We want our own small six-axis robot arm. The buyers are small metal shops that polish fittings, load machines and do light assembly, and have no room for a big robot. It has to carry 7 kg, with the load's centre up to 100 mm beyond the tool flange, and reach 700 mm from the base axis to the wrist centre. Every joint should manage at least 200 degrees a second, the base should swing at least 150 degrees each way, and the hand should come back to the same point within 0.05 mm. If the control ever loses the base swing, the arm must run onto a stop and not wreck itself.

It stands upright on the stands we already sell: four M12 bolts on 144 x 244 mm, with an 8 mm dowel on a short side, 15 mm inside one bolt. Keep it within 420 x 300 mm on the stand, not counting plugs, and within 55 kg. It gets polishing dust and a hose, so IP65, and no cables on the outside where they snag. Our tools fit six M5 threads on a 40 mm circle, a 10 mm centring bore and a 4 mm pin hole on the same circle, midway between two threads. The cabinet exists: six servo drives on 220 V, good for 2.2 kW of motors in all. I want no more than two cables from it, going in at the back.

We plan 400 a year and want to build one for under 6,000 dollars. We have our own lathes, mills, grinders, laser, press brake, welding and paint line, and regular suppliers for castings, forgings, extrusions, mouldings, rubber, heat treatment, plating and drive parts.

## Design

**What the load asks of each joint**

1. The worst hold is the arm stretched level with the load 100 mm beyond the flange. The load alone puts 7 × 9.81 × 0.865 = 59 N m on the shoulder (J2). With the links I estimate 127 N m there, 58 at the elbow (J3) and 15 at J4 and J5. J1 stands upright and only accelerates.

2. 0.05 mm at 700 mm rules out ordinary planetary gears: 3 arcminutes of backlash is 0.6 mm at the wrist. All six joints get strain-wave reducers with crossed-roller output bearings.

**Reach, and where the motors sit**

3. J2 stands 42 mm ahead of J1 and 400 mm up. The upper arm is 322 mm; the forearm is 335 mm, with its axis 38 mm above the elbow. Stretched, that is 42 + 322 + 337 = 701 mm. J4, J5 and J6 meet in one point, which keeps the control's geometry simple.

4. A J1 motor on its own axis would block the cables, which would then have to go round outside. So J1 has a hollow reducer, with its motor upright beside the axis inside the base, 64.8 mm away by belt. The base with its sockets takes 376 x 272 mm.

5. The J2 motor lies on its axis inside the upper arm's drum. The J3 motor could sit on the elbow axis, but the harness needs that way. In the upper arm, 143.7 mm from the elbow by belt, it also takes 2.1 N m off the shoulder (1.55 kg × 9.81 × 0.139 m).

6. J6 could be driven from the forearm through shafts and bevel gears. A 100 W motor inside the wrist is simpler. It is 96 mm long and centred on J5, so it hardly loads that joint. Its price is a set of leads that must cross J5.

**Motors against loads**

| Joint | Motor | Overall ratio | Holds, N m | Rated / peak, N m | deg/s |
|---|---|---|---|---|---|
| J1 | 750 W | 120 | – | 175 / 430 | 220.8 |
| J2 | 750 W | 101 | 127 | 175 / 430 | 270 |
| J3 | 400 W | 88.3 | 58 | 78 / 140 | 375 |
| J4 | 100 W | 87.5 | 15 | 19 / 44 | 308 |
| J5 | 100 W | 87.5 | 15 | 19 / 44 | 300 |
| J6 | 100 W | 80 | 7, load 100 mm to the side | 7.8 / 23 | 342 |

7. The motors total 2,200 W. J3 turns its motor fastest, 375 × 88.3 / 6 = 5,520 rpm of 6,000. The J2 brake holds 3.2 × 101 = 323 N m.

8. J1's peak torque swings the stretched arm at about 2,500 deg/s². With gravity I estimate 173 N m of tilt on the J4 bearing, rated for 187. That is the tightest bearing, so the control's limit for J1 is set to this acceleration in every pose, and below it while J2 or J3 accelerates too, or where the swing would ask more than 44 N m of J4 or J5.

9. Eight M6 screws on an 84 mm circle hold the J1 and J2 outputs: 8 × 13 kN × 0.042 m × 0.12 = 524 N m by friction, against 430. A dowel backs them up.

**Forks: drives on one side, cables on the other**

10. One-sided joints would need fewer parts, but the harness would have to pass the drive. I close J2, J3 and J5 as forks: reducer on the near side, and on the far side a hollow stainless stub in a thin ball bearing. The second bearing also shares the tilt.

11. The harness rises through J1, passes beside the J2 motor (14 mm between its flat and the guard tube, for a 12.5 mm bundle), then through the J3 stub and the J4 reducer. Across J4, 198 mm of free wire takes 180 degrees, or 910 degrees a metre. The J6 leads lie one and a half times round a reel on J5, so they mostly bend.

12. Two cables mean everything shares two sockets. Eighteen phases, twelve brake wires and seven earths make 37 contacts. The drives' bus is 220 × 1.414 = 311 V, and about 390 V in braking, so the power socket is a type rated for 700 V DC. The encoder socket carries only 5 V and data. Two lithium cells keep the encoders' turn counts.

**Metal, and what 6,000 dollars decides**

13. The five moving links are hollow A356 sand castings with 4.5 to 6 mm general walls. The upper arm from solid would start as a 471 x 183 x 194 mm block of 45 kg, for a link of about 13 kg with its contents. Die casting cannot draw the closed rooms that sand cores leave, and its tools are dear for 400 a year.

14. The base is cast in A356 too, with 8 mm walls. Grey iron is cheap to cast and stiffer, and no motor has to move the base, but with an iron one the arm would weigh 59.9 kg, 4.9 too much. A356 takes 2.535 litres × (7.2 − 2.7) = 11.4 kg off. It bends about half as much again as iron, but springs back alike. Taken as a tube of 97 mm mean radius, the wall bears 580,000 / (π × 97² × 8) = 2.5 MPa at the J1 bearing's rated tilt. The J1 reducer's M6 screws sit 10 mm deep, as J2's do in the A356 turret. Four 24 mm washers, which the model doesn't have yet, are to come in the box for the M12 floor bolts, whose bare heads would press too hard on the softer metal. Each has a flat 10 mm from its middle, which is turned to the dowel, as the dowel's edge is only 11 mm from the bolt's axis. At 60 N m a bolt they spread about 30 kN over 295 mm², which is 102 MPa.

15. J4 and J5 share one motor plate and one motor pulley.

**Keeping the hose out**

16. Covers seat metal to metal on a 1.5 mm lip, with a 1.5 mm gasket in a 1.2 mm rebate behind it, so the squeeze is always 20 %. Every turning gap has a lip seal on hardened steel, as bare aluminium would wear under the lip.

**Stopping a lost swing**

17. A steel lug under the turret meets a slider in the base at 175 degrees each way. The slider lies between two polyurethane buffers. The stretched arm brings ½ × 9.8 × 3.85² = 73 J. I estimate that a buffer takes 95 J in 21 mm at 7.5 kN; the dogs yield at 17 kN. J2 has buffers both ways, and J3 at its upward end.

**How each family is made**

- Links, base, covers, cap, rear box and frame: sand cast with draft and cast radii, 2 mm of stock on milled faces, painted.
- Stubs and seal tracks: 420 stainless, turned, hardened and ground.
- Pulleys: 6061, turned, tooth spaces milled, anodised.
- Motor plates: S235, laser-cut, bored and tapped.
- Brackets, straps, floor cover and small plates: laser-cut sheet, bent where needed.
- J6 adapter and tool flange: C45, turned and drilled. Stop lug and slider: 42CrMo4, milled.
- Buffers: injection moulded. Gaskets: die-cut. Cable tubes and reel: turned acetal. J2 cable guard: turned aluminium tube. Battery board: FR4.
- Bought: servos, reducers, belts, bearings, seals, sockets, cells, dowels and screws.

**Order of assembly and service**

1. Fit the J1 reducer from above, and its motor, plate and belt from below as one unit.
2. Lay in the slider and buffers, bolt on the turret, and close its floor.
3. Hang the upper arm in its fork and press in its dowel before the reducer is there, so no press force crosses a bearing. Fit reducer and motor, then the stub last.
4. Hang the elbow the same way; fit J4, the forearm, the wrist and J6.
5. Fit the cells and their board, thread and tie the harness, then fit rear box, covers and buffers.
6. Set each axis to its mark and store the zero.

The near covers open the J3 and J5 belts, the elbow cap the J4 belt and the bottom plate the J1 belt. Either cell can be changed while the other holds the count.

**Check against the brief**

- Payload: the holding torques are met on paper, with least room at J6 (6.9 of 7.8 N m). The J4 bearing isn't shown to be enough, as 173 of 187 N m is my estimate. Its tilt has to be worked out from the weighed links before release, and J1's acceleration limit lowered if it comes out above 187.
- Reach: met, 701 mm against 700.
- Speed: met on paper, slowest joint 220.8 deg/s against 200.
- Base swing: met, 174 degrees each way against 150.
- Repeatability: to be tested.
- Stop: missed on paper, and still to be tested with a crash on the first arm. Motor and gear add about 30 J, and a drive still pushing 5 kN another 105 J over 21 mm: 208 J in all, against the buffer's 95 J. The J1 drive's own speed limit is set to 220.8 × 120 / 6 = 4,416 rpm, so that a lost swing comes no faster. Length alone would not mend the buffers, as their mean force, 95 J / 21 mm = 4.5 kN, is less than the drive's 5 kN. Before release the J1 buffers and their pocket must grow in length as well as in section, until they stop the arm with the drive still pushing, well under the dogs' 17 kN (over the same 21 mm it would be 7.5 × 208 / 95 = 16.4 kN); what that blow does to the J4 bearing and to the pocket's A356 walls has to be worked out. The model doesn't have these larger buffers yet.
- Stand bolts, dowel and tool pattern: met, with 13 mm holes on 144 x 244 mm and an 8 mm dowel hole 15 mm inside one; six M5 on 40 mm, a 10 mm bore, and a 4 mm pin hole 30 degrees from the threads beside it.
- Footprint: met, 376 x 272 mm of 420 x 300.
- Mass: met on paper, 59.9 − 11.4 = 48.5 kg with the A356 base, which leaves 6.5 kg for wiring, grease and paint.
- IP65: to be tested; the base has a plugged port for a leak test.
- No outside cables, two at the back: met, as the harness runs inside the links and ends at two sockets in the rear box.
- 220 V and 2.2 kW: met, 2 × 750 + 400 + 3 × 100 = 2,200 W of 220 V motors.
- Cost: not costed, so the 6,000 dollars aren't shown to be kept; castings, drive parts and our own hours have to be priced at 400 a year before release. Sand castings and the shared wrist parts serve it; the aluminium base may cost more than one in iron.

Weak spots: reducer envelopes and ratings, short motors and narrow seals must be confirmed with suppliers. J4, J5 and J6 have no buffered stops, and J3 has none downward. J6 turns no cable, but for the other three it must be worked out before release what an overrun does to harness and castings, and stops added where it does harm. The J6 lead loop must be cut to a gauge and tried over J5's range. The first castings need X-raying at their heavy places.

design.py (build123d, millimetres) builds the pieces and their assembly, and ends with product, the parts list, where each made piece names the folder of its shop programs. Its other words: bodies: what moves as one, the first standing still; joins: how the copies of a body hold; joints: a tree, each at 0 in the pose drawn; couples: gears, screws, belts and cables; order: each copy with the way it comes from, and how far; show: about six seconds of the product at work; stands: false if it is held, hung or bolted down; mounted: what a wall, door or bench holds; yearly: how many are made in a year; spec: the ratings, loads, sizes and flows of such a product; drives: what moves each axis; tools: tool points with their payload; harnesses: wires and cables with their ends, holds and runs, cut to length. Part 1 of 4:

FILE: design.py
"""Six-axis industrial arm: 700 mm reach, 7 kg payload. Drives lie on the near (-y) side, cables on the far side."""
import math
from bisect import bisect
from collections import namedtuple
from functools import cache
from itertools import accumulate
from types import SimpleNamespace as Sizes

from build123d import *


# ---------------------------------------------------------------- axes
SHOULDER_AHEAD, SHOULDER_HIGH, UPPER_ARM, ELBOW_OFFSET, FOREARM, HAND = 42, 400, 322, 38, 335, 107
FLOOR = (0, 0, 0)  # origin of the base
SHOULDER = (SHOULDER_AHEAD, 0, SHOULDER_HIGH)  # origin of turret and upper arm
ELBOW = (SHOULDER_AHEAD, 0, SHOULDER_HIGH + UPPER_ARM)  # origin of the elbow housing
WRIST = (SHOULDER_AHEAD + FOREARM, 0, SHOULDER_HIGH + UPPER_ARM + ELBOW_OFFSET)  # origin of forearm and wrist body

# ---------------------------------------------------------------- skin
# An outline is a chain of circles (u, v, radius), anticlockwise and joined by tangents; a negative radius is a hollow.
STOCK, DRAFT, COVER_WALL, SEAM = 2, 1.2, 3.5, 1
BLEND, SMALL_BLEND = 3, 2  # cast radii
# Gaskets of 40 Shore A lie in a rebate behind a lip, on which the cover seats solid: 20 % squeeze
GASKET, REBATE, LIP, COVER_RIM = 1.5, 1.2, 1.5, 5
SLOPE = math.tan(math.radians(DRAFT))

BASE_TOP, BASE_FLAT, BASE_WALL = 237.5, 101, 8
BELL = [(135, -STOCK), (134, 60), (129.5, 120), (121.5, 170), (110, 210), (97, BASE_TOP + STOCK)]  # radius, height
LEDGE = Sizes(half=88, out=136, high=20, corner=16, bolt_x=72, bolt_y=122, bolt=13, dowel_x=57, dowel=8)
PAD_X, PAD = -146, [(69, 180.5, 10), (0, 142, 50), (-69, 180.5, 10), (-49, 80, 30), (-67, 49.5, 8), (0, 90, 50), (67, 49.5, 8), (49, 80, 30)]
BOX = Sizes(y=18, z=114, wide=86, high=126, frame=20, deep=61, notch=12, wall=4, back=6, boss=9.5, ear=4)
FRONT_PLUG, SIDE_PLUG, TEARDROP = (130, 0, 157), (-24, -BASE_FLAT, 211), [(0, 157, 9), (0, 174, 3.5)]
ZERO_LUG = Sizes(wide=9, high=10, out=106)
RATING = Sizes(wide=80, high=64, thick=0.6, z=108)

FOOT = Sizes(r=98, under=BASE_TOP + SEAM - SHOULDER_HIGH, ring=-142, slope=(78, -123), blend=8, deck=-102, land=-100, tab=71, step=(75, -129), web=(-66, -57))  # step: x from J1 and z of the ledge in its front
FOOT_ROWS = [(-143, 95, 96, 2), (-137, 91, 95, 2.05), (-129, 85, 93, 2.2), (-116, 77, 91, 3), (-100, 72.5, 89, 3.6), (-74, 66, 86, 3.4)]  # z, half length, half width, fullness
# The forks are left as cast inside, 3 clear of each link (2.5 at J5): casting tolerance and core shift take 1.8 of that.
CHEEK_GAP = [(0, -49), (81, -49), (87, -54), (100, -60), (220, -60), (220, 63), (86, 63), (73, 49), (0, 49)]  # radius from J2, y
CHEEK_ROOT = Sizes(r=22, near=-55, far=63.5, flare=50, clear=3)  # the radius from the deck into each cheek, which keeps clear of the floor cover
CHEEK_THROAT = Sizes(wall=24, top=91, ring=151)  # the front wall of each cheek is thickened under the cover, from the foot up to the ring
TURRET_DISH = [(0, 0), (51, 0), (72, 9), (86, 23), (86, 60), (0, 60)]  # radius, height: the floor of the cable room rises over the seal track and the stop's groove, 8 clear of both
INDEX = Sizes(long=33, high=14, out=109.5, z=-146, pitch=18, thick=1.5, notch=3)
MARK = 3.5  # each axis stands at zero when a key of this thickness enters the slots of both its links

SHOULDER_COVER = Sizes(seat=94, high=36, skirt=0, band=(6, 0.3), panel=0, ledge=1.2, lug=5,
                       rim=[(0, 0, 84), (-90, -65, 36), (-73, -117, 20), (-3, -119, 18), (67, -109, -42)],
                       crown=[(0, 0, 62), (-80, -76, 23), (-79, -79, 21), (-1, -88, 12), (62, -92, -42)],
                       screws=[(36, 70, 63, 30, 11), (76, -22, -16, 3, 4), (5, -128, -48, 3, 4), (-79, -130, -115, 3, 4), (-103, -24, 151, 3, 7)])  # u, v, way out, flare, lean of the pocket
ELBOW_COVER = Sizes(seat=97, high=31, skirt=2, band=(12, 4), panel=0, ledge=0.8, lug=5,
                    rim=[(0, 0, 62), (215, -115, 300), (-38, -138, 47.5), (208, -155, -196)],
                    crown=[(0, 0, 43), (334, -130, 400), (-39, -140, 28), (390, -232, -408)],
                    screws=[(56, 12, 12, 2, 6), (-46.5, 33, 145, 2, 6), (-76, -69, 171, 2, 6), (-60, -174, -121, 2, 6), (-5, -164, -38, 2, 6), (25, -72, -24, 2, 6)])
FOREARM_COVER = Sizes(seat=58, high=24, skirt=0, band=(4, 0.3), panel=2, ledge=3.5, lug=4.5,
                      rim=[(0, 0, 50), (-105, -299, 350), (-163, -25, 71.5), (-197, 0, 29.5), (-163, 25, 71.5), (-105, 299, 350)],
                      crown=[(-1, 7, 31), (-105, -309, 350), (-160, -24, 60), (-187, 6, 20), (-160, 38, 60), (-105, 323, 350)],
                      screws=[(45, 0, 0, 1, 1), (-24, 45, 90, 4, 5), (-119, 45.5, 92, 4, 5), (-192, 33, 116, 4, 5), (-192, -33, -116, 4, 5), (-119, -45.5, -92, 4, 5), (-24, -45, -90, 4, 5)])
SCREW_POCKET, SPOT_FACE = 5.5, 0.5

ARM_WALL, DRUM_FACE = 6, 156
DRUM = [(0, -46), (83, -46), (85.5, -43), (87, 0), (85.5, 43), (83, 46), (0, 46)]  # radius, y
# The lower edge of the upper arm, from the back round to the front: on its middle plane, at the band's edge, and the five control lines of the flare.
ARM_LINES = [(0, [(-89, 170), (-94, 125), (-96, 75), (-92, 20), (-60, -35), (5, -50), (66, -10), (68, 50), (47, 87), (27, 128), (18, 172), (22, 212)]),
             (23, [(-88, 170), (-90, 125), (-89, 75), (-84, 20), (-55, -33), (5, -48), (64, -10), (67, 50), (46, 87), (26, 128), (17.5, 172), (21.5, 212)]),
             (31, [(-86, 170), (-82, 127), (-72, 80), (-66, 25), (-45, -25), (5, -38), (56, -5), (59, 48), (38, 85), (20, 127), (13.5, 172), (18.5, 212)]),
             (41, [(-85.5, 171), (-78, 134), (-60, 100), (-46, 65), (-28, 35), (2, 22), (30, 35), (36, 62), (26, 93), (16, 130), (13, 172), (18.5, 212)]),
             (36, [(-85, 172), (-79, 146), (-66, 129), (-51, 118), (-35, 110), (-19, 104), (-4, 104), (6, 113), (10, 128), (11, 148), (12.5, 176), (18, 212)]),
             (62, [(-85, 173), (-78, 156), (-67, 145), (-54, 138), (-40, 135), (-27, 136), (-15, 140), (-5, 147), (3, 157), (8, 168), (12, 186), (17.5, 212)]),
             (99, [(-84, 173), (-77, 157), (-66, 146), (-53, 139), (-40, 136.5), (-27, 138), (-16, 142), (-6, 149), (2, 158), (7, 169), (11, 187), (17, 212)])]
ARM_BACK_Z, ARM_FRONT_Z = 207, 250
ELBOW_GAP = [(0, 66), (70, 66), (104, 49.5), (124, 30.5), (146, 3)]  # radius from J3, half width
BUFFER = Sizes(long=27, wide=13, high=7, pitch=16, sunk=4, sleeve=6)
ARM_BUFFER, ARM_BUFFER_TILT, ARM_LUG = (50, 0, 113), 20, (-96, 8, 12)  # lug: x, z, size
# Hard stops, beyond the controller's limits. Forward, the shoulder buffer's nose lands flat on the floor cover's tab, and its heel bears on a step in the boss.
J2_STOP, J3_STOP = 131, 177
NOSE_LEAN, HEEL = J2_STOP - 90 - ARM_BUFFER_TILT, Sizes(at=13, deep=4, wide=15, lean=0.25)
BACK_BUFFER = (-95.5, 0, 94)  # lands on the floor cover over the turret's rear wall at 87 degrees
# J1 stop. A steel lug in a groove under the turret meets the dog of a slider at 175 degrees each way; the slider lies between two buffers in a greased pocket of the base.
# A buffer of 60 Shore D takes 95 J in 21 mm, at 7.5 kN. The stretched arm brings 73 J and the drive pushes with 5 kN; the dogs yield at 17 kN
J1_STOP = Sizes(r=86, groove=(10.5, 7), pocket=(15, 23), corner=4.5, play=0.2, dog=(7.5, 9, 6.5), root=0.5)  # groove and pocket: wide, deep; dog: thick, wide, high
J1_LUG, J1_SLIDER = Sizes(long=46, high=9, pitch=28, sunk=4.5, head_room=7.5), Sizes(long=50, high=J1_STOP.pocket[1] + SEAM / 2)
J1_BUFFER = Sizes(long=70, wide=14, high=J1_SLIDER.high, web=5, slot=4.5, preload=0.3)  # an H section, which fills 70 % of the pocket's and bulges into its own slots

ELBOW_WALL, ELBOW_BACK, ELBOW_FRONT, ELBOW_HALF, ELBOW_HUB = 5, -36, 93.5, 63, 37.5
# Rows: x, lowest z, highest z, half width, fullness.
ELBOW_ROWS = [(ELBOW_BACK - STOCK, -52, 70, 58, 3), (0, -55, 80.5, 60, 2.9), (30, -52, 85, 59.5, 2.7), (58, -41, 87, 57, 2.5), (78, -26, 88.5, 54.5, 2.2), (ELBOW_FRONT + STOCK, -13, 90, 52, 2)]
CAP_ROWS = [(-57, -33, 6, 23, 2.6), (-51, -40, 21, 32, 2.7), (-41, -45, 37, 41, 2.8), (-28, -48, 52, 49, 2.9), (-14, -50.5, 63, 54.5, 3), (STOCK, -52, 71, 58, 3)]
CAP_SCREWS, CAP_LUG = [(46, 47, 22, 2, 1.6), (-46, 47, 158, 2, 1.6), (-47.5, -26, -158, 2, 1.6), (47.5, -26, -22, 2, 1.6)], 5
PADS = Sizes(top=87, rear=(-2, 10), front=64, side=25.5, r=6, buffer=45)
# The top of the upper arm's bridge lies flat against the elbow's buffer at the stop: (distance along it, radius) of its two edges.
BRIDGE_TOP, BRIDGE_FOOT = [(42, 12), (61, 26)], [(-70, 150, 30), (-12, 150, 30), (-21, 184, 36)]

FOREARM_WALL, NECK, PRONG = 5, ELBOW_FRONT + SEAM - FOREARM, 43
FOREARM_ROWS = [(NECK - STOCK, 52, 52, 2), (-228, 52, 58, 2), (-214, 52, 66, 2.15), (-193, 52, 75, 2.6), (-157, 52.5, 82, 3.8), (-120, 53, 86, 5.5), (-60, 52.5, 88, 6), (0, 51.5, 88, 6), (55, 50, 88, 6)]  # x, half height, half width, fullness
NECK_WALL, NECK_HAUNCH = 11, 7  # the wall that joins the J4 spigot to the shell, and the haunch in their corner: 23 MPa at 173 N m, 30 with the core shifted
CROTCH = Sizes(x=-66, flat=18, knee=(-76, 40), side=-82, middle=-128, top=60)

WRIST_WALL, NOSE, WRIST_HALF, WRIST_HUB = 4.5, 59, 40.5, 32
WRIST_ROWS = [(-57, 28, 28, 5), (-30, 32, 30, 4.2), (0, 34, 33, 3.2), (30, 33, 31.5, 2.7), (38, 35.5, 35, 2.2), (48, 38.5, 38.5, 2), (NOSE + STOCK, 39, 39, 2)]  # x, half width, half height, fullness
BARREL = [(0, -WRIST_HALF - STOCK), (49.5, -WRIST_HALF - STOCK), (50, -26), (47, -22), (30, -14), (0, -14)]  # radius, y

WAYS = {"+X": (1, 0, 0), "-X": (-1, 0, 0), "+Y": (0, 1, 0), "-Y": (0, -1, 0), "+Z": (0, 0, 1), "-Z": (0, 0, -1),
        "buffer": (math.cos(math.radians(ARM_BUFFER_TILT)), 0, math.sin(math.radians(ARM_BUFFER_TILT)))}


def facing(way, at=FLOOR, turn=0):
    """The plane at a point that looks along a way, turned about that way."""
    normal = Vector(WAYS[way])
    across = Vector(1, 0, 0) if way[-1] in "YZ" else Vector(0, 1, 0)
    return Plane(at, across.rotate(Axis(FLOOR, normal), turn), normal)


def on(axis, level, points):
    """Points (u, v) across an axis as points in space: (y, z) across X, (x, z) across Y, (x, y) across Z."""
    return [{"X": (level, u, v), "Y": (u, level, v), "Z": (u, v, level)}[axis[-1]] for u, v, *_ in points]


def along(point, way, distance):
    return tuple(p + w * distance for p, w in zip(point, WAYS[way]))


def plus(a, b):
    return tuple(p + q for p, q in zip(a, b))


def between(a, b, share):
    return tuple(p + (q - p) * share for p, q in zip(a, b))


def polar(radius, angle, centre=(0, 0)):
    return centre[0] + radius * math.cos(math.radians(angle)), centre[1] + radius * math.sin(math.radians(angle))


def bolt_circle(d, count, centre=(0, 0), first=None):
    """Evenly spaced points, half a step off the u axis unless the first angle is given."""
    return [polar(d / 2, (180 / count if first is None else first) + k * 360 / count, centre) for k in range(count)]


def moved(chain, to, turn=0):
    """A chain or list of points, turned about its origin and then shifted."""
    return [(*polar(v, turn + 90, polar(u, turn, to)), *rest) for u, v, *rest in chain]


def inset(chain, distance):
    return [(u, v, r - distance) for u, v, r in chain]


def rounded_rectangle(wide, high, r):
    return [(su * (wide / 2 - r), sv * (high / 2 - r), r) for su, sv in ((1, 1), (-1, 1), (-1, -1), (1, -1))]


def arcs(chain):
    """Start, middle and end of the arc that the outline runs along on each circle of a chain."""
    normals = [math.degrees(math.atan2(b[1] - a[1], b[0] - a[0]) - math.acos((a[2] - b[2]) / math.dist(a[:2], b[:2]))) for a, b in zip(chain, chain[1:] + chain[:1])]
    out = []
    for (u, v, r), start, end in zip(chain, normals[-1:] + normals, normals):
        sweep = (end - start) % 360 if r > 0 else -((start - end) % 360)
        out.append([polar(r, start + sweep * share, (u, v)) for share in (0, 0.5, 1)])
    return out


def screw_pocket(u, v, way_out, flare):
    """The scallop that a cover screw sits in."""
    return moved([(0, 0, SCREW_POCKET), (12, -flare, SCREW_POCKET), (12, flare, SCREW_POCKET)], (u, v), way_out)


def box_outline(shrink=0):
    """The rear box: a rectangle with a notch for a screw at each corner."""
    u, v, notch = BOX.wide / 2, BOX.high / 2, BOX.notch
    corner = [(u - 2 - shrink, v - notch - 2 - shrink, 2), (u - notch + 5, v - notch + 5, -5 - shrink), (u - notch - 2 - shrink, v - 2 - shrink, 2)]
    return [(su * a, sv * b, r) for su, sv in ((1, 1), (-1, 1), (-1, -1), (1, -1)) for a, b, r in corner[::su * sv]]


def flatted_circle(r, half, corner):
    """A circle with two flats, half from its centre."""
    v = half - corner
    u = math.sqrt((r - corner) ** 2 - v * v) + 0.2
    return [(0, 0, r), (u, v, corner), (-u, v, corner), (0, 0, r), (-u, -v, corner), (u, -v, corner)]


def arc_strip(r, long, wide, corner, turn=0, centre=(0, 0)):
    """A strip with round corners, bent on the radius r; its middle lies on the v axis, or is turned from there."""
    out, bore = r + wide / 2, r - wide / 2
    (a, b), (d, c) = ([(*polar(at, 90 + s * math.degrees(long / 2 / r - corner / at)), corner) for s in (-1, 1)] for at in (out - corner + 0.01, bore + corner + 0.01))
    return moved([a, (0, 0, out), b, c, (0, 0, -bore), d], centre, turn)


def spots(plane, points, z=0):
    """Points of a plane, z above it, as points in space."""
    return [tuple(round(c, 9) for c in plane.from_local_coords((u, v, z))) for u, v, *_ in points]


def seen_from(origin, points):
    return [tuple(p - o for p, o in zip(point, origin)) for point in points]


# ---------------------------------------------------------------- drives
# Sealed strain-wave units, from the output face: spigot, hub, the case's pilot, flange and rear pilot.
# J1 (142 x 65.5) and J4 (90 x 51.5) are hollow-shaft units, and J6 (79 x 37) is a cup unit, each with the envelope of its class.
# The covers leave J2, J3 and J5 room only for the short type, whose bodies are 48, 34 and 31 long. It is ordered with its rear cover and input shaft,
# and at J3 with its flange turned down to pass between the cover's screws.
# dowel: diameter, length, depth in the link. It is pressed into the link and slips into the output, so that no press bears on a crossed-roller bearing.
SIZE_32 = Sizes(spigot=64, hub=105, hub_to=13, pilot=120, flange=142, flange_from=18, flange_to=38, rear=110, long=48, bolts=(132, 12, 6), out_bolts=(84, 8, 6), dowel=(8, 16, 8), o_ring=96, shaft=48, hollow=36)
HOLLOW_32 = Sizes(**vars(SIZE_32) | {"long": 55.5})
SIZE_25 = Sizes(spigot=30, hub=70, hub_to=13, pilot=85, flange=105, flange_from=19, flange_to=30, rear=80, long=34, bolts=(97, 12, 4), out_bolts=(41, 8, 5), dowel=(5, 14, 8), o_ring=60, shaft=20, hollow=0)
SIZE_20 = Sizes(spigot=26, hub=60, hub_to=2, pilot=70, flange=90, flange_from=11, flange_to=17, rear=64, long=43.5, bolts=(82, 12, 3), out_bolts=(34, 8, 4), dowel=(3, 10, 6), o_ring=42, shaft=33, hollow=21)
SIZE_17 = Sizes(spigot=24, hub=50, hub_to=2, pilot=60, flange=80, flange_from=20, flange_to=27, rear=56, long=31, bolts=(71, 12, 3), out_bolts=(32, 8, 4), dowel=(3, 10, 4.5), o_ring=42, shaft=30, hollow=0)
# The case of the J6 unit is the black housing behind the tool flange; x from the wrist centre.
CUP_17 = Sizes(rear=48, rear_from=58, flange=79, flange_from=62, flange_to=67, body=62, seams=(77.5, 83), end=90, flat=30.6, hub=40, hub_from=79, face=95,
               bolts=(71, 8, 3), out_bolts=(24, 6, 4), shaft=14)
SPIGOT_HIGH, CORD, GROOVE_DEEP, GROOVE_WIDE = 3, 1.5, 1.15, 2  # O-rings: 23 % squeeze, 77 % fill
J1_FACE, J2_FACE, J3_FACE, J4_FACE, J5_FACE = 230, -DRUM[-1][1], -ELBOW_HALF, 86, -32
J1_GEAR, J2_GEAR, J3_GEAR = facing("-Z", (0, 0, J1_FACE)), facing("-Y", along(SHOULDER, "+Y", J2_FACE)), facing("-Y", along(ELBOW, "+Y", J3_FACE))
J4_GEAR, J5_GEAR, J6_AXIS = facing("-X", plus(ELBOW, (J4_FACE, 0, ELBOW_OFFSET))), facing("-Y", along(WRIST, "+Y", J5_FACE)), facing("+X", WRIST, -90)
J1_WALL, J2_WALL, J3_WALL, J4_WALL, J5_WALL, J2_SUNK = 11, 14, 11, 12, 6.5, 8  # under the heads of the output screws
# Washers: bore, outside, thickness. On hard ones the J1 and J2 output screws hold 13 kN each, 520 N m by friction at least, and the dowel 440 more.
HARD_WASHER, J2_END_WASHER, WRIST_END_WASHER = (6.4, 11, 1.6), (5.3, 25, 1.5), (3.2, 12, 1)

FRAME_80 = Sizes(side=80, long=122, flange=8, corner=52, cap=(58, 20), pilot=70, bolts=(90, 4, 5), shaft=19, reach=35, collar=4, key=(6, 2.5), end=5, plugs="cap", block=(-15, 15, 11, 10))
FRAME_60 = Sizes(side=60, long=114, flange=7, corner=40, cap=(54, 20), pilot=50, bolts=(70, 4, 4), shaft=14, reach=30, collar=4, key=(5, 2), end=5, plugs="end", block=(-8, 8, 24, 4))
FRAME_40 = Sizes(side=40, long=96, flange=6, corner=26.5, cap=(38, 18), pilot=30, bolts=(46, 2, 4), shaft=8, reach=25, collar=3, key=(3, 1.2), end=3, plugs="side", block=(-14.5, 8, 24, 12))
LEADED_40 = Sizes(**vars(FRAME_40) | {"plugs": "leads", "block": (-5, 5, 14, 4)})  # J6: with flexing leads in place of the sockets
PLUG_BLOCK, PLUG_APART, MOTOR_PILOT = 4, 6, 2.5

# HTD belts: pitch, pitch line above the tips, the groove's root radius, depth, flank angle and tip radius, the belt's back.
HTD_5M = Sizes(pitch=5, line=0.57, root=1.56, deep=2.16, flank=7, tip=0.5, back=1.7)
HTD_3M = Sizes(pitch=3, line=0.38, root=0.91, deep=1.28, flank=7, tip=0.3, back=1.2)
WASHER, PULLEY_FLANGE, PULLEY_PILOT, BELT_PLAY = 1.5, 2.5, 2, 1.4
SETBACK = 0.5  # each shaft ends so far inside its pulley or wave generator, which the end screw then always clamps


def belt_stage(form, small, large, length, wide, motor):
    """Sizes of a belt stage; the belt's pitch length gives the distance between the shafts."""
    a, b = (teeth * form.pitch / math.pi for teeth in (small, large))
    free = length - math.pi * (a + b) / 2
    return Sizes(form=form, small=small, large=large, length=length, wide=wide, face=wide + BELT_PLAY, motor=motor,
                 centres=round((free + math.sqrt(free * free - 2 * (b - a) ** 2)) / 4, 1))


J1_BELT, J3_BELT = belt_stage(HTD_5M, 30, 36, 295, 12, FRAME_80), belt_stage(HTD_5M, 29, 32, 440, 12, FRAME_60)
J4_BELT, J5_BELT = belt_stage(HTD_3M, 24, 42, 210, 6, FRAME_40), belt_stage(HTD_3M, 24, 42, 312, 6, FRAME_40)
J1_PULLEY, J3_PULLEY, J4_PULLEY, J5_PULLEY = 60.5, 38, 46.5, 31.5  # from the output face to the pulley on the reducer


def pulley_sizes(stage, teeth, long, hub, bore, key=None, end=None, bolts=None):
    tip = round(teeth * stage.form.pitch / math.pi - 2 * stage.form.line, 2)
    return Sizes(form=stage.form, teeth=teeth, tip=tip, flange=round(tip + 2 * PULLEY_FLANGE), face=stage.face, long=long, hub=hub, bore=bore, key=key, end=end, bolts=bolts)


J1_SMALL, J3_SMALL, WRIST_SMALL = (pulley_sizes(s, s.small, s.motor.reach + SETBACK - s.motor.collar, s.motor.shaft + 11, s.motor.shaft, s.motor.key, s.motor.end) for s in (J1_BELT, J3_BELT, J4_BELT))
J1_LARGE = pulley_sizes(J1_BELT, J1_BELT.large, 16.5, SIZE_32.shaft, SIZE_32.hollow, bolts=(42, 6, 3))
J3_LARGE = pulley_sizes(J3_BELT, J3_BELT.large, 16, None, 14, (5, 2), 5)
J4_LARGE = pulley_sizes(J4_BELT, J4_BELT.large, 15, SIZE_20.shaft, SIZE_20.hollow, bolts=(27, 4, 3))
J5_LARGE = pulley_sizes(J5_BELT, J5_BELT.large, 10, None, 8, (3, 1.2), 3)

J3_LEAN, J6_MOTOR_X = 75, 48
J1_MOTOR_Z = J1_FACE - J1_PULLEY - J1_LARGE.long + J1_BELT.face - FRAME_80.reach - SETBACK
J3_MOTOR_Y, J3_MOTOR_AT = J3_FACE - J3_PULLEY - J3_LARGE.long + FRAME_60.reach + SETBACK, polar(-J3_BELT.centres, J3_LEAN, (0, UPPER_ARM))
J4_MOTOR_X = J4_FACE - J4_PULLEY - J4_LARGE.long - WASHER - FRAME_40.collar  # its pulley is turned round, teeth toward the motor
J5_MOTOR_Y = J5_FACE - J5_PULLEY - J5_LARGE.long + FRAME_40.reach + SETBACK
J1_MOTOR = facing("+Z", (J1_BELT.centres, 0, J1_MOTOR_Z), 180)
J2_MOTOR = facing("-Y", along(SHOULDER, "+Y", J2_FACE + J2_WALL), 180)
J3_MOTOR = facing("-Y", plus(SHOULDER, *on("Y", J3_MOTOR_Y, [J3_MOTOR_AT])), J3_LEAN)
J4_MOTOR = facing("+X", plus(ELBOW, (J4_MOTOR_X, 0, ELBOW_OFFSET - J4_BELT.centres)), 90)
J5_MOTOR = facing("-Y", plus(WRIST, (-J5_BELT.centres, J5_MOTOR_Y, 0)), 180)
J6_MOTOR = facing("+X", along(WRIST, "+X", J6_MOTOR_X))

TENSION = 1.5  # travel of a motor plate each way in its slots
J1_PLATE = Sizes(motor=FRAME_80, thick=5, screw=5, slots=[(33, 53), (-3, 53), (-3, -53), (33, -53)], chain=[(33, 53, 8), (-3, 53, 8), (-32, 32, 8), (-32, -32, 8), (-3, -53, 8), (33, -53, 8)])
J3_PLATE = Sizes(motor=FRAME_60, thick=4, screw=4, slots=[(42, 24), (14, 35.5), (14, -35.5), (42, -24)], chain=[(42, 24, 7), (14, 35.5, 6), (-4, 42.5, -12), (-25, 25, 5.5), (-25, -25, 5.5), (-4, -42.5, -12), (14, -35.5, 6), (42, -24, 7)])
WRIST_PLATE = Sizes(motor=FRAME_40, thick=4, screw=4, slots=[(10, 27), (-10, 27), (-10, -27), (10, -27)], chain=rounded_rectangle(43, 66, 8))

# Lip seals, of form A in DIN 3760 but mostly narrower than its table, and ball bearings: bore, outside, width.
J1_SEAL, J2_SEAL, J3_SEAL, J4_SEAL, J5_SEAL, J6_SEAL = (130, 150, 7), (105, 120, 7), (70, 85, 7), (80, 95, 7), (60, 72, 7), (40, 52, 7)
J6_INPUT_SEAL = (CUP_17.shaft, FRAME_40.pilot, 7)  # runs on the ground hub of the wave generator at 3.3 m/s, and keeps the grease from the motor
SEAL_SHOULDER = 5.5  # from the output face to the shoulder on which the drive-side seals of J2 and J3 stop
TRACK = Sizes(wall=4, long=13, lead=(1.8, 5), play=0.06, root=1.5)  # hardened, ground rings under the J1 and J4 seals, bonded on their links, clear of the spigot's root radius
# The far side of each fork: the link's face, where the pilot begins, the seat of the stub's flange.
J2_STUB = Sizes(bearing=(120, 136, 8), seal=(120, 136, 7), face=-J2_FACE, inner=CHEEK_GAP[-1][1], seat=66, flange=146, thick=4, bore=114, bolts=(136, 8, 4))
J3_STUB = Sizes(bearing=(50, 65, 7), seal=(50, 65, 8), face=ELBOW_HALF, inner=ELBOW_GAP[0][1], seat=77, flange=80, thick=4, bore=44, bolts=(69, 6, 4))
J5_STUB = Sizes(bearing=(40, 52, 7), seal=J6_SEAL, face=WRIST_HALF, inner=PRONG, seat=52, flange=66, thick=3, bore=33, bolts=(57, 4, 3))
STUB_LEAD = (1, 2)  # drop and length of the lead-in that takes the seal's lip onto the hardened, ground journal
STUB_STEP, STUB_PLAY = 4, 0.2  # pilot over journal; its play lets the stub centre itself in the bearing before it is bolted
FIT, SLIP, LEAD, BORING, REAMING = 0.03, 0.02, 0.5, 0.3, 0.1  # play of a pilot and of a bearing ring; lead-in; stock a side for line boring and for reaming
BREAK = 0.3  # chamfer on the cut edges that a hand meets
PIN_OVER = 0.008  # dowel pins are ground to m6
BLIND = {3: 5.8, 4: 7.2}  # depth of the threads that must not break through the sealed wall

ADAPTER = Sizes(pilot=60, flange=78, flat=21, flat_long=8)
FLANGE = Sizes(d=58, thick=14, sunk=4.5, head_room=7.5, bore=10, deep=8, holes=(40, 6, 5), pin=4, flat=27)
ZERO_PLATE = Sizes(wide=14, long=8, nose=(8, 8), thick=1.5, x=103, pitch=7.5)
J1_TUBE = Sizes(d=34, bore=30, flange=62, thick=2.5, long=90, screws=bolt_circle(50, 3))
J4_TUBE = Sizes(d=19.5, bore=17, flange=25.8, thick=1.5, long=69, screws=[])
ACCESS = Sizes(hole=42, d=45, x=-70, thick=7, lead=3)  # the J4 output screws are driven through the hole; a 45 x 7 end cap shuts it, on the shoulder of an H8 seat
DECK_CAP = Sizes(d=100, thick=10, z=FOOT.land - 10.5)  # seals the hole through which the J1 output screws are driven
# The guard turns with the upper arm inside the J2 stub, so that the harness passes between two faces that move with it.
GUARD = Sizes(d=111, bore=108, seat=7, y=23, long=60, tie=54, holes=(12, 4.5))
# The reel turns with the wrist inside the J5 stub, on a carrier that is screwed to the J6 adapter. The leads of the J6 motor rise in it,
# leave by its window and lie one and a half times round it like a clock spring, so that J5 bends them and does not twist them.
REEL = Sizes(d=30, bore=27, floor=4, hole=15.5, long=53.5, flange=46, thick=1.5, clear=1, window=(20, 11), tie=39, tie_holes=(10, 3.5), screws=[(0, 11), (0, -11)])
CARRIER = Sizes(wide=29, thick=2, back=5, ahead=4, pitch=10)  # back: its end behind J5; ahead: its screws before the motor's face

# ---------------------------------------------------------------- inside the base and rear box
DECK, BASE_ROOF, BASE_SILL = 180, 226, 18
HATCH = Sizes(opening=flatted_circle(112, 80, 20), recess=flatted_circle(128, 96, 30), deep=6, thick=3, land=5,
              screws=[(su * u, sv * v) for su, sv in ((1, 1), (-1, 1), (-1, -1), (1, -1)) for u, v in ((117, 31), (85, 84), (28, 89))[::su * sv]])
WINDOW = moved(rounded_rectangle(50, 26, 9), (BOX.y, 124))
BOX_SCREWS = [(u, v) for u, v, _ in rounded_rectangle(BOX.wide, BOX.high, 5.5)]
BOX_X = PAD_X - BOX.frame
# The motor socket and its seat have the sizes of MIL-DTL-5015, shell 28. It is sunk in a cast well, which leaves room for the plug's coupling nut
MOTOR_SOCKET = Sizes(z=20, sunk=13, flange=50.8, thick=3.2, barrel=44.5, out=23.8, body=41.3, into=15, hole=3.7, screws=rounded_rectangle(39.7, 39.7, 0), pitch=4.8)
ENCODER_SOCKET = Sizes(z=-36, sunk=0, flange=36, thick=3, barrel=28, out=14, body=27, into=12, hole=3.4, screws=rounded_rectangle(28, 28, 0))
SOCKETS = {"Motor socket": MOTOR_SOCKET, "Encoder socket": ENCODER_SOCKET}
SOCKET_WELL = Sizes(rim=moved([(8, 8, 29), (-8, 8, 29), (-27, -20, 10), (27, -20, 10)], (0, MOTOR_SOCKET.z)), seat=moved(rounded_rectangle(53, 53, 6.5), (0, MOTOR_SOCKET.z)), taper=0.5)
BOARD = Sizes(wide=48, high=28, thick=1.6, z=156, holes=[(-20, 9), (20, 9)], spacer=5)
CELL = Sizes(d=14.5, long=50, z=57, apart=18)
STRAP = Sizes(wide=16, thick=1, z=84, screw=15, foot=19.5, past=6)  # from the middle of its cell
CELL_PAD = Sizes(wide=12, high=46, thick=3, gap=2, well=5)  # each cell has its own strap, which presses it onto foam in a milled well
EARTHS, LUG = [(BOX.y + s * 30, 104) for s in (-1, 1)], 0.8  # screws for the earth from the cabinet and for the bond to the turret; the ring lug under each
FLOOR_COVER = Sizes(r=56, half=51, tab=52, drop=13, thick=2, screws=18, screw_z=-107.5, slot=1)  # the slots let it lie solid on the land round the deck cap


def bracket_sizes(name, leg, wide=16, lengthwise=False, thick=2, foot=4.5, offset=10, pitch=8, screw=3):
    """A bent cable bracket; the harness is tied across the end of its leg, or lengthwise along it."""
    return Sizes(name=name, leg=leg, wide=wide, lengthwise=lengthwise, thick=thick, foot=foot, offset=offset, holes=[(-pitch / 2, 0), (pitch / 2, 0)], screw=screw)


TIE, TIE_SLOT = 6, (6, 2.5)  # from the end of the leg to the tie; its slot
SHORT_BRACKET, MIDDLE_BRACKET, LONG_BRACKET = bracket_sizes("Short cable bracket", 24), bracket_sizes("Cable bracket", 40), bracket_sizes("Long cable bracket", 110, 22)
# These two hold the harness on the J4 axis, 197 apart.
ELBOW_BRACKET, NECK_BRACKET = bracket_sizes("Elbow cable bracket", 20, lengthwise=True, offset=23.5), bracket_sizes("Neck cable bracket", 58, offset=18)
# Seat of the two screws, the way their heads look, the side on which the leg stands, whether it hangs past the seat.
Bracket = namedtuple("Bracket", "body origin seat way side sizes hangs")
BRACKETS = Sizes(base=Bracket("base", FLOOR, (-60, 16, J1_MOTOR_Z + J1_PLATE.thick), "-Z", "-Y", LONG_BRACKET, False),
                 cheek=Bracket("turret", SHOULDER, (-27, 78, -86), "+Y", "-X", MIDDLE_BRACKET, False),
                 waist=Bracket("upper arm", SHOULDER, (-70, 84, 182), "+Y", "+X", MIDDLE_BRACKET, True),
                 prong=Bracket("upper arm", SHOULDER, (-2, J3_STUB.seat, UPPER_ARM - 58), "+Y", "-X", MIDDLE_BRACKET, False),
                 elbow=Bracket("elbow", ELBOW, (-18, -28, ELBOW_OFFSET), "-X", "+Y", ELBOW_BRACKET, False),
                 neck=Bracket("forearm", WRIST, (-170, 50, 22), "+Y", "-Z", NECK_BRACKET, True),
                 fork=Bracket("forearm", WRIST, (-92, J5_STUB.seat, 26), "+Y", "-Z", SHORT_BRACKET, False))
ARM_EARTH, ELBOW_EARTH, FOREARM_EARTH = (-40, 80, UPPER_ARM - 46), (BRACKETS.elbow.seat[0], -38.5, 34), (-160, 50, -32)  # seats of the earth screws


def bracket_plane(bracket):
    """The plane of a bracket's seat in its link: x through the screws, y away from the leg."""
    way, side = Vector(WAYS[bracket.way]), Vector(WAYS[bracket.side])
    return Plane(bracket.seat, way.cross(side), way)


def bracket_screws(bracket, z=0):
    return spots(bracket_plane(bracket), bracket.sizes.holes, z)


# ---------------------------------------------------------------- machined features
# Each has the way from which the tool comes, and points on the face where it begins, or on the finished floor of a face or pocket.
PITCH = {2.5: 0.45, 3: 0.5, 4: 0.7, 5: 0.8, 6: 1, 8: 1}  # M8 is the fine thread of DIN 908 plugs
CLEAR = {2.5: 2.9, 3: 3.4, 4: 4.5, 5: 5.5, 6: 6.6}
HEAD_ROOM = {4: 8, 6: 11.5}
Cut = namedtuple("Cut", "kind name way points d depth chain more", defaults=(None, None))


def faced(name, way, level, chain, band=40):
    """A face milled flat across an outline, or along its rim."""
    return Cut("face", name, way, on(way, level, [(0, 0)]), 0, STOCK + 1, chain, band)


def pocket(name, way, floor, chain, depth, cutter, band=None):
    """A recess; band is how far in from its wall there is metal, and with 0 the cutter goes round once and leaves the middle."""
    return Cut("pocket", name, way, on(way, floor, [(0, 0)]), cutter, depth, chain, band)


def bored(name, way, mouth, d, depth, lead=LEAD, free=None):
    """A round seat; free is the diameter already open below it, if much smaller."""
    return Cut("bore", name, way, [mouth], d, depth, free, lead)


def line_bored(name, mouth, d, depth):
    """A pilot that is roughed from its own face, and finished from the other side through the bearing's seat, in one set-up with it."""
    return [bored(f"{name}, roughed", "-Y", mouth, d - 2 * BORING, depth, LEAD + BORING), Cut("line", f"{name} H7", "+Y", [along(mouth, "+Y", depth)], d, depth + 0.5)]


def drilled(name, way, points, d, depth):
    return Cut("drill", name, way, points, d, depth)


def sunk(name, way, points, d, depth):
    return Cut("sink", name, way, points, d, depth)


def reamed(name, way, points, d, depth):
    return Cut("ream", name, way, points, d, depth)


def tapped(name, way, points, m, depth, flat=False):
    """A thread; where the sealed wall has no room for a drill's point, its hole is flat at the bottom and has a short run-out."""
    return Cut("tap", name, way, points, m, depth, None, flat)


def bracket_seat(bracket, thread=7.5):
    """The flat and the two threads for a cable bracket."""
    axis = "XYZ".index(bracket.way[-1])
    across = [c for c in "XYZ" if c != bracket.way[-1]]
    size = [20 if c == bracket.side[-1] else bracket.sizes.wide + 6 for c in across]
    chain = moved(rounded_rectangle(*size, 4.5), [c for k, c in enumerate(along(bracket.seat, bracket.side, 3)) if k != axis])
    return [pocket("cable bracket seat", bracket.way, bracket.seat[axis], chain, STOCK + 1, 8), tapped("cable bracket", bracket.way, bracket_screws(bracket), 3, thread)]


def cover_seat(cover, way, centre=(0, 0)):
    level = cover.seat * WAYS[way][1]
    return [pocket("cover seat", way, level, inset(moved(cover.rim, centre), -1), STOCK + 1, 16, 0) if cover is SHOULDER_COVER else faced("cover seat", way, level, moved(cover.rim, centre), 70),
            tapped("cover screws", way, on(way, level, moved(cover.screws, centre)), 4, 9)]


def gear_seat(gear, face, mouth, inner, centre=(0, 0), thread=11, sealed=True, flat=False):
    """The seat of a reducer that is pushed into a cheek from the near side, behind its lip seal."""
    seat, (circle, count, m) = face - gear.flange_from, gear.bolts
    end = face - SEAL_SHOULDER if sealed else 1 - inner
    return [bored("room for the reducer flange", "-Y", *on("Y", -mouth, [centre]), gear.flange + 1, mouth + seat, 0),
            bored("reducer and seal seat H7" if sealed else "reducer pilot H7", "-Y", *on("Y", seat, [centre]), gear.pilot, end - seat),
            *[bored("seal shoulder", "-Y", *on("Y", end, [centre]), gear.pilot - 8, 1 - inner - end, 0)] * sealed,
            tapped("reducer screws", "-Y", on("Y", seat, bolt_circle(circle, count, centre)), m, thread, flat)]


def dowel_place(gear):
    return [(gear.out_bolts[0] / 2, 0)]


def dowel_hole(gear, plane, origin, way):
    """The dowel's chamfer stops on the step that the reamer leaves."""
    d, _, deep = gear.dowel
    return reamed("output dowel H7", way, seen_from(origin, spots(plane, dowel_place(gear))), d, deep - LEAD + REAMING)


def zero_mark(joint, way, floor, ends, depth):
    return pocket(f"{joint} zero mark", way, floor, [(*end, MARK / 2) for end in ends], depth, 3)


def earth_seat(way, seat):
    return [sunk("earth screw", way, [along(seat, way, STOCK + 1)], 14, STOCK + 1), tapped("earth screw", way, [seat], 4, BLIND[4])]


def o_ring_seat(way, mouth, pilot):
    """A step in the mouth of a pilot bore, in which the flange over it squeezes an O-ring."""
    return bored("O-ring seat", way, mouth, pilot + 2 * GROOVE_WIDE, GROOVE_DEEP, 0, pilot)


def rebate(way, face, chain, cutter=16, band=10):
    return pocket("gasket rebate", way, face - REBATE * sum(WAYS[way]), chain, REBATE, cutter, band)


def stub_seat(stub, mouth, centre=(0, 0)):
    circle, count, m = stub.bolts
    return [bored("room for the stub flange", "+Y", *on("Y", mouth, [centre]), stub.flange + 1, mouth - stub.seat, 0),
            bored("stub pilot", "+Y", *on("Y", stub.seat, [centre]), stub.bearing[0] + STUB_STEP, stub.seat - stub.inner + 1, 0),
            o_ring_seat("+Y", *on("Y", stub.seat, [centre]), stub.bearing[0] + STUB_STEP),
            tapped("stub screws", "+Y", on("Y", stub.seat, bolt_circle(circle, count, centre)), m, BLIND[m])]


def bearing_seat(stub, relief=5):
    deep = stub.seal[2] + stub.bearing[2]
    return [bored("bearing and seal seat H7", "+Y", (0, stub.face, 0), stub.bearing[1] + SLIP, deep),
            bored("bearing shoulder", "+Y", (0, stub.face - deep, 0), stub.bearing[1] - 3, relief, 0)]


def disc(d, centre=(0, 0)):
    return moved([(0.5, 0, d / 2), (-0.5, 0, d / 2)], centre)


J1_SEAT, J1_POSTS = J1_FACE - SIZE_32.flange_to, spots(J1_MOTOR, J1_PLATE.slots, J1_PLATE.thick)
BOARD_HOLES, STRAP_HOLES = moved(BOARD.holes, (BOX.y, BOARD.z)), [(BOX.y + s * (CELL.apart / 2 + STRAP.screw), STRAP.z) for s in (1, -1)]
CELL_WELLS = [(BOX.y + s * CELL.apart / 2, CELL.z + CELL.long / 2) for s in (1, -1)]
FLOOR_BOLTS = rounded_rectangle(2 * LEDGE.bolt_x, 2 * LEDGE.bolt_y, 0)
FLOOR_DOWEL = (LEDGE.dowel_x, -LEDGE.bolt_y)
DECK_HOLES = bolt_circle(127, 6)  # they hold the base on the mill, and the reducer's flange covers them
STOP_FLOOR, STOP_POCKET = BASE_TOP - J1_STOP.pocket[1], J1_SLIDER.long + 2 * (J1_BUFFER.long - J1_BUFFER.preload)
BASE_CUTS = [
    faced("foot", "-Z", 0, [(0, 0, 136), (72, 120, 16), (-72, 120, 16), (0, 0, 136), (-72, -120, 16), (72, -120, 16)], 70),
    pocket("recess for the bottom plate", "-Z", HATCH.deep, HATCH.recess, HATCH.deep, 20, 20),
    rebate("-Z", HATCH.deep, inset(HATCH.opening, -HATCH.land), 20),
    tapped("bottom plate", "-Z", on("Z", HATCH.deep, HATCH.screws), 4, 8.2),
    drilled("M12 floor bolts", "-Z", on("Z", 0, FLOOR_BOLTS), LEDGE.bolt, LEDGE.high + 2),
    reamed("dowel H7", "-Z", [(*FLOOR_DOWEL, 0)], LEDGE.dowel, LEDGE.high + 2),
    sunk("motor and bracket posts", "-Z", [along(p, "-Z", STOCK + 1) for p in J1_POSTS + [BRACKETS.base.seat]], 25, STOCK + 1),
    tapped("motor plate", "-Z", J1_POSTS, 5, 14),
    tapped("cable bracket", "-Z", bracket_screws(BRACKETS.base), 3, 7.5),
    pocket("top", "+Z", BASE_TOP, disc(2 * ZERO_LUG.out + 4), STOCK, 12, 32),
    bored("seal seat H8", "+Z", (0, 0, BASE_TOP), J1_SEAL[1], J1_SEAL[2]),
    bored("seat of the reducer flange", "+Z", (0, 0, J1_SEAT + STOCK + 1), SIZE_32.flange + 2, STOCK + 1, 0, SIZE_32.rear - 14),
    bored("reducer pilot H7", "+Z", (0, 0, J1_SEAT), SIZE_32.rear, HOLLOW_32.long - HOLLOW_32.flange_to + 1),
    tapped("reducer screws", "+Z", on("Z", J1_SEAT, bolt_circle(*SIZE_32.bolts[:2])), 6, 14.5),
    drilled("clamping holes", "+Z", on("Z", J1_SEAT, DECK_HOLES), 8.5, J1_SEAT - DECK + 1),
    pocket("pocket for the J1 stop", "+Z", STOP_FLOOR, arc_strip(J1_STOP.r, STOP_POCKET, J1_STOP.pocket[0], J1_STOP.corner), J1_STOP.pocket[1], 8),
    faced("rear pad", "-X", PAD_X, PAD, 80),
    pocket("cable window", "-X", PAD_X + 13, WINDOW, 13, 16),
    *(pocket("well for a cell", "-X", PAD_X + CELL_PAD.well, moved(rounded_rectangle(CELL.d, CELL.long + 2.5, 4.5), well), CELL_PAD.well, 8) for well in CELL_WELLS),
    tapped("rear box and earth", "-X", on("X", PAD_X, moved(BOX_SCREWS, (BOX.y, BOX.z)) + EARTHS), 4, BLIND[4]),
    tapped("board and cell strap", "-X", on("X", PAD_X, BOARD_HOLES + STRAP_HOLES), 3, 8),
    sunk("front plug", "+X", [along(FRONT_PLUG, "+X", 1)], 14, 3),
    tapped("front plug", "+X", [along(FRONT_PLUG, "-X", 2)], 8, 16),
    zero_mark("J1", "-Y", 2 - ZERO_LUG.out, [(0, BASE_TOP + 2), (0, BASE_TOP - 5)], 3),
    sunk("side plug", "-Y", [along(SIDE_PLUG, "-Y", 1)], 14, 2),
    tapped("side plug", "-Y", [along(SIDE_PLUG, "+Y", 1)], 8, 11)]

J1_CENTRE, J1_UNDER = (-SHOULDER_AHEAD, 0), J1_FACE - SHOULDER_HIGH
J1_SPIGOT, J4_SPIGOT = (sizes[0] - 2 * TRACK.wall - TRACK.play for sizes in (J1_SEAL, J4_SEAL))
INDEX_HOLES = [(s * INDEX.pitch / 2 - SHOULDER_AHEAD, INDEX.z) for s in (1, -1)]
TAB_HOLES = [(s * FLOOR_COVER.screws, FLOOR_COVER.screw_z) for s in (1, -1)]

# On the mill the turret lies on an index pad and two bosses under the cover, drawn down through two holes
CLAMP_HOLES, REST_BOSSES, REST_BOSS = [(s * 22 - SHOULDER_AHEAD, -121) for s in (1, -1)], [(-86, -58), (0, -87)], 20
TURRET_EARTH, = on("Y", INDEX.out, REST_BOSSES[1:])
LUG_SEAT, LUG_HOLES = FOOT.under + J1_STOP.groove[1] + J1_LUG.high, [polar(J1_STOP.r, 90 + s * math.degrees(J1_LUG.pitch / 2 / J1_STOP.r)) for s in (1, -1)]
TURRET_CUTS = [
    drilled("clamping holes", "-Y", on("Y", FOOT.web[0], CLAMP_HOLES), 8.5, 11),
    faced("face for the J1 output", "-Z", J1_UNDER, disc(J1_SPIGOT, J1_CENTRE)),
    Cut("spigot", "seat of the seal track and underside", "-Z", on("Z", J1_UNDER, [J1_CENTRE]), J1_SPIGOT, FOOT.under - J1_UNDER, None, 2 * FOOT.r + 4),
    Cut("groove", "way of the J1 stop's dog", "-Z", on("Z", FOOT.under, [J1_CENTRE]), 2 * J1_STOP.r, J1_STOP.groove[1], None, J1_STOP.groove[0]),
    pocket("seat of the J1 stop lug", "-Z", LUG_SEAT, arc_strip(J1_STOP.r, J1_LUG.long + J1_STOP.play, J1_STOP.groove[0], J1_STOP.corner, 180, J1_CENTRE), J1_LUG.high + J1_STOP.groove[1], 6),
    tapped("J1 stop lug", "-Z", on("Z", LUG_SEAT, moved(LUG_HOLES, J1_CENTRE, 180)), 4, 8.6),
    bored("pilot for the J1 output H7", "-Z", (*J1_CENTRE, J1_UNDER), SIZE_32.spigot, J1_WALL + STOCK + 1),
    Cut("backface", "seat of the screw heads", "-Z", on("Z", J1_UNDER + J1_WALL, [J1_CENTRE]), 98, STOCK + 1, None, SIZE_32.spigot),
    Cut("backface", "seat of the deck cap H8", "-Z", on("Z", DECK_CAP.z, [J1_CENTRE]), DECK_CAP.d, DECK_CAP.thick + 1.5, None, SIZE_32.spigot),
    dowel_hole(SIZE_32, J1_GEAR, SHOULDER, "-Z"),
    drilled("J1 output screws", "-Z", on("Z", J1_UNDER, bolt_circle(*SIZE_32.out_bolts[:2], J1_CENTRE)), CLEAR[6], J1_WALL + 2),
    *cover_seat(SHOULDER_COVER, "-Y"), *gear_seat(SIZE_32, J2_FACE, SHOULDER_COVER.seat, J2_STUB.inner, thread=11.5, flat=True),
    *cover_seat(SHOULDER_COVER, "+Y"), *stub_seat(J2_STUB, SHOULDER_COVER.seat), *bracket_seat(BRACKETS.cheek),
    *(cut for way in ("-Y", "+Y") for cut in (
        pocket("index pad", way, WAYS[way][1] * INDEX.out, moved(rounded_rectangle(48, 24, 11), (-SHOULDER_AHEAD, INDEX.z)), STOCK + 1, 10),
        sunk("rest bosses", way, on(way, WAYS[way][1] * (INDEX.out + STOCK + 1), REST_BOSSES), REST_BOSS + 4, STOCK + 1),
        tapped("index plate", way, on(way, WAYS[way][1] * INDEX.out, INDEX_HOLES), 3, 7.5))),
    tapped("earth", "+Y", [TURRET_EARTH], 4, 9),
    *(cut for way in ("+X", "-X") for cut in (
        pocket("flat for the floor cover", way, WAYS[way][0] * FOOT.tab - SHOULDER_AHEAD, moved(rounded_rectangle(FLOOR_COVER.tab + 12, 24, 10.5), (0, FOOT.deck - 3)), 8, 20),
        tapped("floor cover", way, on(way, WAYS[way][0] * FOOT.tab - SHOULDER_AHEAD, TAB_HOLES), 4, 8))),
    pocket("ledge in the front", "+X", FOOT.step[0] - SHOULDER_AHEAD, moved(rounded_rectangle(124, 24, 10.5), (0, FOOT.step[1] + 12)), 12, 20),
    zero_mark("J2", "+X", SHOULDER_COVER.rim[0][2] - 1.5, [(-47, 0), (-59, 0)], 4)]

J3_CENTRE, J2_SEAT = (0, UPPER_ARM), J2_FACE + J2_WALL
J2_OUT_HOLES = bolt_circle(*SIZE_32.out_bolts[:2])
BUFFER_HOLES = [(0, s * BUFFER.pitch / 2) for s in (1, -1)]
J3_WINDOW = moved(rounded_rectangle(FRAME_60.side + 2 * TENSION + 2, FRAME_60.side + 2, 7), J3_MOTOR_AT, J3_LEAN)
J3_PLATE_ROOM = inset(moved(J3_PLATE.chain[-2:] + J3_PLATE.chain[:2], (TENSION, 0)) + moved(J3_PLATE.chain[1:-1], (-TENSION, 0)), -0.2)
UPPER_ARM_CUTS = [
    *cover_seat(ELBOW_COVER, "-Y", J3_CENTRE), *gear_seat(SIZE_25, J3_FACE, ELBOW_COVER.seat, J3_STUB.inner, J3_CENTRE),
    bored("face for the J2 output", "-Y", (0, J2_FACE - 2 * STOCK, 0), DRUM_FACE, 2 * STOCK, 0, SIZE_32.spigot - 2 * STOCK),
    dowel_hole(SIZE_32, J2_GEAR, SHOULDER, "-Y"), zero_mark("J2", "-Y", J2_FACE + 7, [(DRUM[2][0] - 1, 0), (DRUM[2][0] + 4, 0)], 8),
    pocket("seat of the J3 motor plate", "-Y", J3_MOTOR_Y, moved(J3_PLATE_ROOM, J3_MOTOR_AT, J3_LEAN), ELBOW_COVER.seat + J3_MOTOR_Y, 10, 26),
    pocket("window for the J3 motor", "-Y", J3_MOTOR_Y + 11, J3_WINDOW, 11, 12, 10),
    tapped("J3 motor plate", "-Y", seen_from(SHOULDER, spots(J3_MOTOR, J3_PLATE.slots)), 4, 12),
    *cover_seat(ELBOW_COVER, "+Y", J3_CENTRE), *stub_seat(J3_STUB, J3_STUB.seat + STOCK + 1, J3_CENTRE), *bracket_seat(BRACKETS.waist), *bracket_seat(BRACKETS.prong), *earth_seat("+Y", ARM_EARTH),
    bored("far face of the drum", "+Y", (0, J2_STUB.face + 2 * STOCK, 0), DRUM_FACE, 2 * STOCK, 0, J2_STUB.bearing[1]), *bearing_seat(J2_STUB, 1),
    bored("seat of the cable guard", "+Y", (0, GUARD.y + GUARD.seat, 0), GUARD.d + TRACK.play, GUARD.seat),
    bored("shoulder for the cable guard", "+Y", (0, GUARD.y, 0), GUARD.bore, 4, 0),
    bored("seat of the J2 motor", "+Y", (0, J2_SEAT + STOCK + 1, 0), GUARD.bore - 1, STOCK + 1, 0, 58),
    bored("J2 motor pilot H7", "+Y", (0, J2_SEAT, 0), FRAME_80.pilot, MOTOR_PILOT + 1),
    bored("pilot for the J2 output H7", "+Y", (0, J2_SEAT - MOTOR_PILOT - 1, 0), SIZE_32.spigot, J2_WALL - MOTOR_PILOT, 0),
    sunk("J2 output screws", "+Y", on("Y", J2_SEAT, J2_OUT_HOLES), HEAD_ROOM[6], J2_SUNK),
    drilled("J2 output screws", "-Y", on("Y", J2_FACE, J2_OUT_HOLES), CLEAR[6], J2_WALL + STOCK + 1),
    tapped("J2 motor", "-Y", on("Y", J2_FACE, bolt_circle(*FRAME_80.bolts[:2])), 5, J2_WALL + STOCK + 2),
    Cut("pocket", "buffer seat", "buffer", [ARM_BUFFER], 20, STOCK + 1, rounded_rectangle(24, 40, 11)),
    Cut("pocket", "step for the buffer's heel", "buffer", [along(ARM_BUFFER, "buffer", -HEEL.deep)], 20, HEEL.deep + STOCK + 1, moved(rounded_rectangle(44, 24, 11), (0, -HEEL.at - 12))),
    tapped("buffer", "buffer", spots(facing("buffer", ARM_BUFFER), BUFFER_HOLES), 4, 8),
    Cut("pocket", "J3 zero mark", "buffer", [along((0, J3_STUB.inner, UPPER_ARM), "buffer", ELBOW_COVER.rim[0][2] - 1)], 3, 3, [(u, 0, MARK / 2) for u in (-1, 10)]),
    pocket("seat of the back buffer", "-X", BACK_BUFFER[0], moved(rounded_rectangle(44, 24, 11), BACK_BUFFER[1:]), STOCK + 1, 20),
    tapped("back buffer", "-X", spots(facing("-X", BACK_BUFFER, 90), BUFFER_HOLES), 4, 7.5)]

J4_CENTRE, J4_SEAT, BULKHEAD = (0, ELBOW_OFFSET), J4_FACE - SIZE_20.flange_to, 10
J4_POSTS, ELBOW_PLUG = seen_from(ELBOW, spots(J4_MOTOR, WRIST_PLATE.slots, WRIST_PLATE.thick)), (70, 54, ELBOW_OFFSET)
CAP_RIM = moved([(-92.5, 0, 150), (16, 19, 41), (0, -89, 150), (-16, 19, 41), (92.5, 0, 150), (-16, -19, 41), (0, 89, 150), (16, -19, 41)], (0, 9))
ELBOW_BUFFER = facing("+Z", (PADS.buffer, 0, PADS.top), 90)
ELBOW_CUTS = [
    faced("cap seat", "-X", ELBOW_BACK, CAP_RIM), tapped("cap screws", "-X", on("X", ELBOW_BACK, CAP_SCREWS), 4, 9), *bracket_seat(BRACKETS.elbow), *earth_seat("-X", ELBOW_EARTH),
    sunk("motor posts", "-X", [along(p, "-X", STOCK + 1) for p in J4_POSTS], 14, STOCK + 1), tapped("motor plate", "-X", J4_POSTS, 4, 10),
    faced("face for the J3 output", "-Y", J3_FACE, disc(2 * ELBOW_HUB)),
    *line_bored("pilot for the J3 output", (0, J3_FACE, 0), SIZE_25.spigot, J3_WALL + 2 * STOCK),
    drilled("J3 output screws", "-Y", on("Y", J3_FACE, bolt_circle(*SIZE_25.out_bolts[:2])), CLEAR[5], J3_WALL + 1),
    dowel_hole(SIZE_25, J3_GEAR, ELBOW, "-Y"),
    faced("far hub", "+Y", ELBOW_HALF, disc(2 * ELBOW_HUB)), *bearing_seat(J3_STUB),
    zero_mark("J3", "+Y", 54, [polar(r, ARM_BUFFER_TILT) for r in (60, 70)], 4),
    zero_mark("J4", "+Y", 51, [(ELBOW_FRONT + x, ELBOW_OFFSET) for x in (-4, 3)], 4),
    sunk("seats of the screw heads", "+Y", on("Y", J3_FACE + J3_WALL + STOCK + 1, bolt_circle(*SIZE_25.out_bolts[:2])), 9.5, STOCK + 1),
    faced("J4 seam", "+X", ELBOW_FRONT, disc(104, J4_CENTRE)),
    bored("seal seat H8", "+X", (ELBOW_FRONT, *J4_CENTRE), J4_SEAL[1], J4_SEAL[2]),
    bored("room for the reducer", "+X", (ELBOW_FRONT - J4_SEAL[2], *J4_CENTRE), SIZE_20.flange + 1, ELBOW_FRONT - J4_SEAL[2] - J4_SEAT, 0),
    bored("reducer pilot H7", "+X", (J4_SEAT, *J4_CENTRE), SIZE_20.rear, BULKHEAD + STOCK),
    tapped("reducer screws", "+X", on("X", J4_SEAT, bolt_circle(*SIZE_20.bolts[:2], J4_CENTRE)), 3, 6.8),
    pocket("accessory pads", "+Z", PADS.top, [(65, 30, 11), (-2, 0, 11), (65, -30, 11)], STOCK + 1, 20),
    tapped("accessory pads", "+Z", on("Z", PADS.top, [(PADS.rear[1], 0), (PADS.front, PADS.side), (PADS.front, 0), (PADS.front, -PADS.side)]), 5, 8),
    tapped("buffer", "+Z", spots(ELBOW_BUFFER, BUFFER_HOLES), 4, 7.5),
    sunk("grease plug", "+Y", [along(ELBOW_PLUG, "+Y", 3)], 11, 3), tapped("grease plug", "+Y", [ELBOW_PLUG], 5, 10)]

J5_POSTS = seen_from(WRIST, spots(J5_MOTOR, WRIST_PLATE.slots))
J4_NECK = J4_FACE - FOREARM
FOREARM_CUTS = [
    *cover_seat(FOREARM_COVER, "-Y"), *gear_seat(SIZE_17, J5_FACE, FOREARM_COVER.seat, PRONG, thread=BLIND[3], sealed=False),
    o_ring_seat("-Y", (0, J5_FACE - SIZE_17.flange_from, 0), SIZE_17.pilot),
    pocket("seat of the J5 motor plate", "-Y", J5_MOTOR_Y, moved(inset(WRIST_PLATE.chain, -TENSION - 0.5), (-J5_BELT.centres, 0)), FOREARM_COVER.seat + J5_MOTOR_Y, 16, 16),
    tapped("J5 motor plate", "-Y", J5_POSTS, 4, 12),
    *cover_seat(FOREARM_COVER, "+Y"), *stub_seat(J5_STUB, J5_STUB.seat + STOCK + 1), *bracket_seat(BRACKETS.neck), *bracket_seat(BRACKETS.fork, BLIND[3]),
    *earth_seat("+Y", FOREARM_EARTH), zero_mark("J4", "+Y", 51, [(NECK + x, 0) for x in (-3, 2)], 4),
    faced("face for the J4 output", "-X", J4_NECK, disc(J4_SPIGOT)),
    Cut("spigot", "seat of the seal track and J4 seam", "-X", [(J4_NECK, 0, 0)], J4_SPIGOT, NECK - J4_NECK, None, 108),
    bored("pilot for the J4 output H7", "-X", (J4_NECK, 0, 0), SIZE_20.spigot, SPIGOT_HIGH + J4_TUBE.thick, LEAD, 0),
    bored("cable way", "-X", (J4_NECK + SPIGOT_HIGH + J4_TUBE.thick, 0, 0), 20, J4_WALL - 1, 0, 0),
    drilled("J4 output screws", "-X", on("X", J4_NECK, bolt_circle(*SIZE_20.out_bolts[:2])), CLEAR[4], J4_WALL + STOCK + 1),
    dowel_hole(SIZE_20, J4_GEAR, WRIST, "-X"),
    sunk("access hole and seat of the screw heads", "+X", [(CROTCH.x + 1, 0, 0)], ACCESS.hole, CROTCH.x + 1 - J4_NECK - J4_WALL),
    bored("seat of the sealing cap H8", "+X", (CROTCH.x, 0, 0), ACCESS.d, CROTCH.x - ACCESS.x + ACCESS.thick, ACCESS.lead, 0),
    zero_mark("J5", "+X", FOREARM_COVER.rim[0][2] - 1, [(PRONG + y, 0) for y in (-1, 5)], 2)]

WRIST_PLUG = (0, -33, 47.5)  # its head lies flush
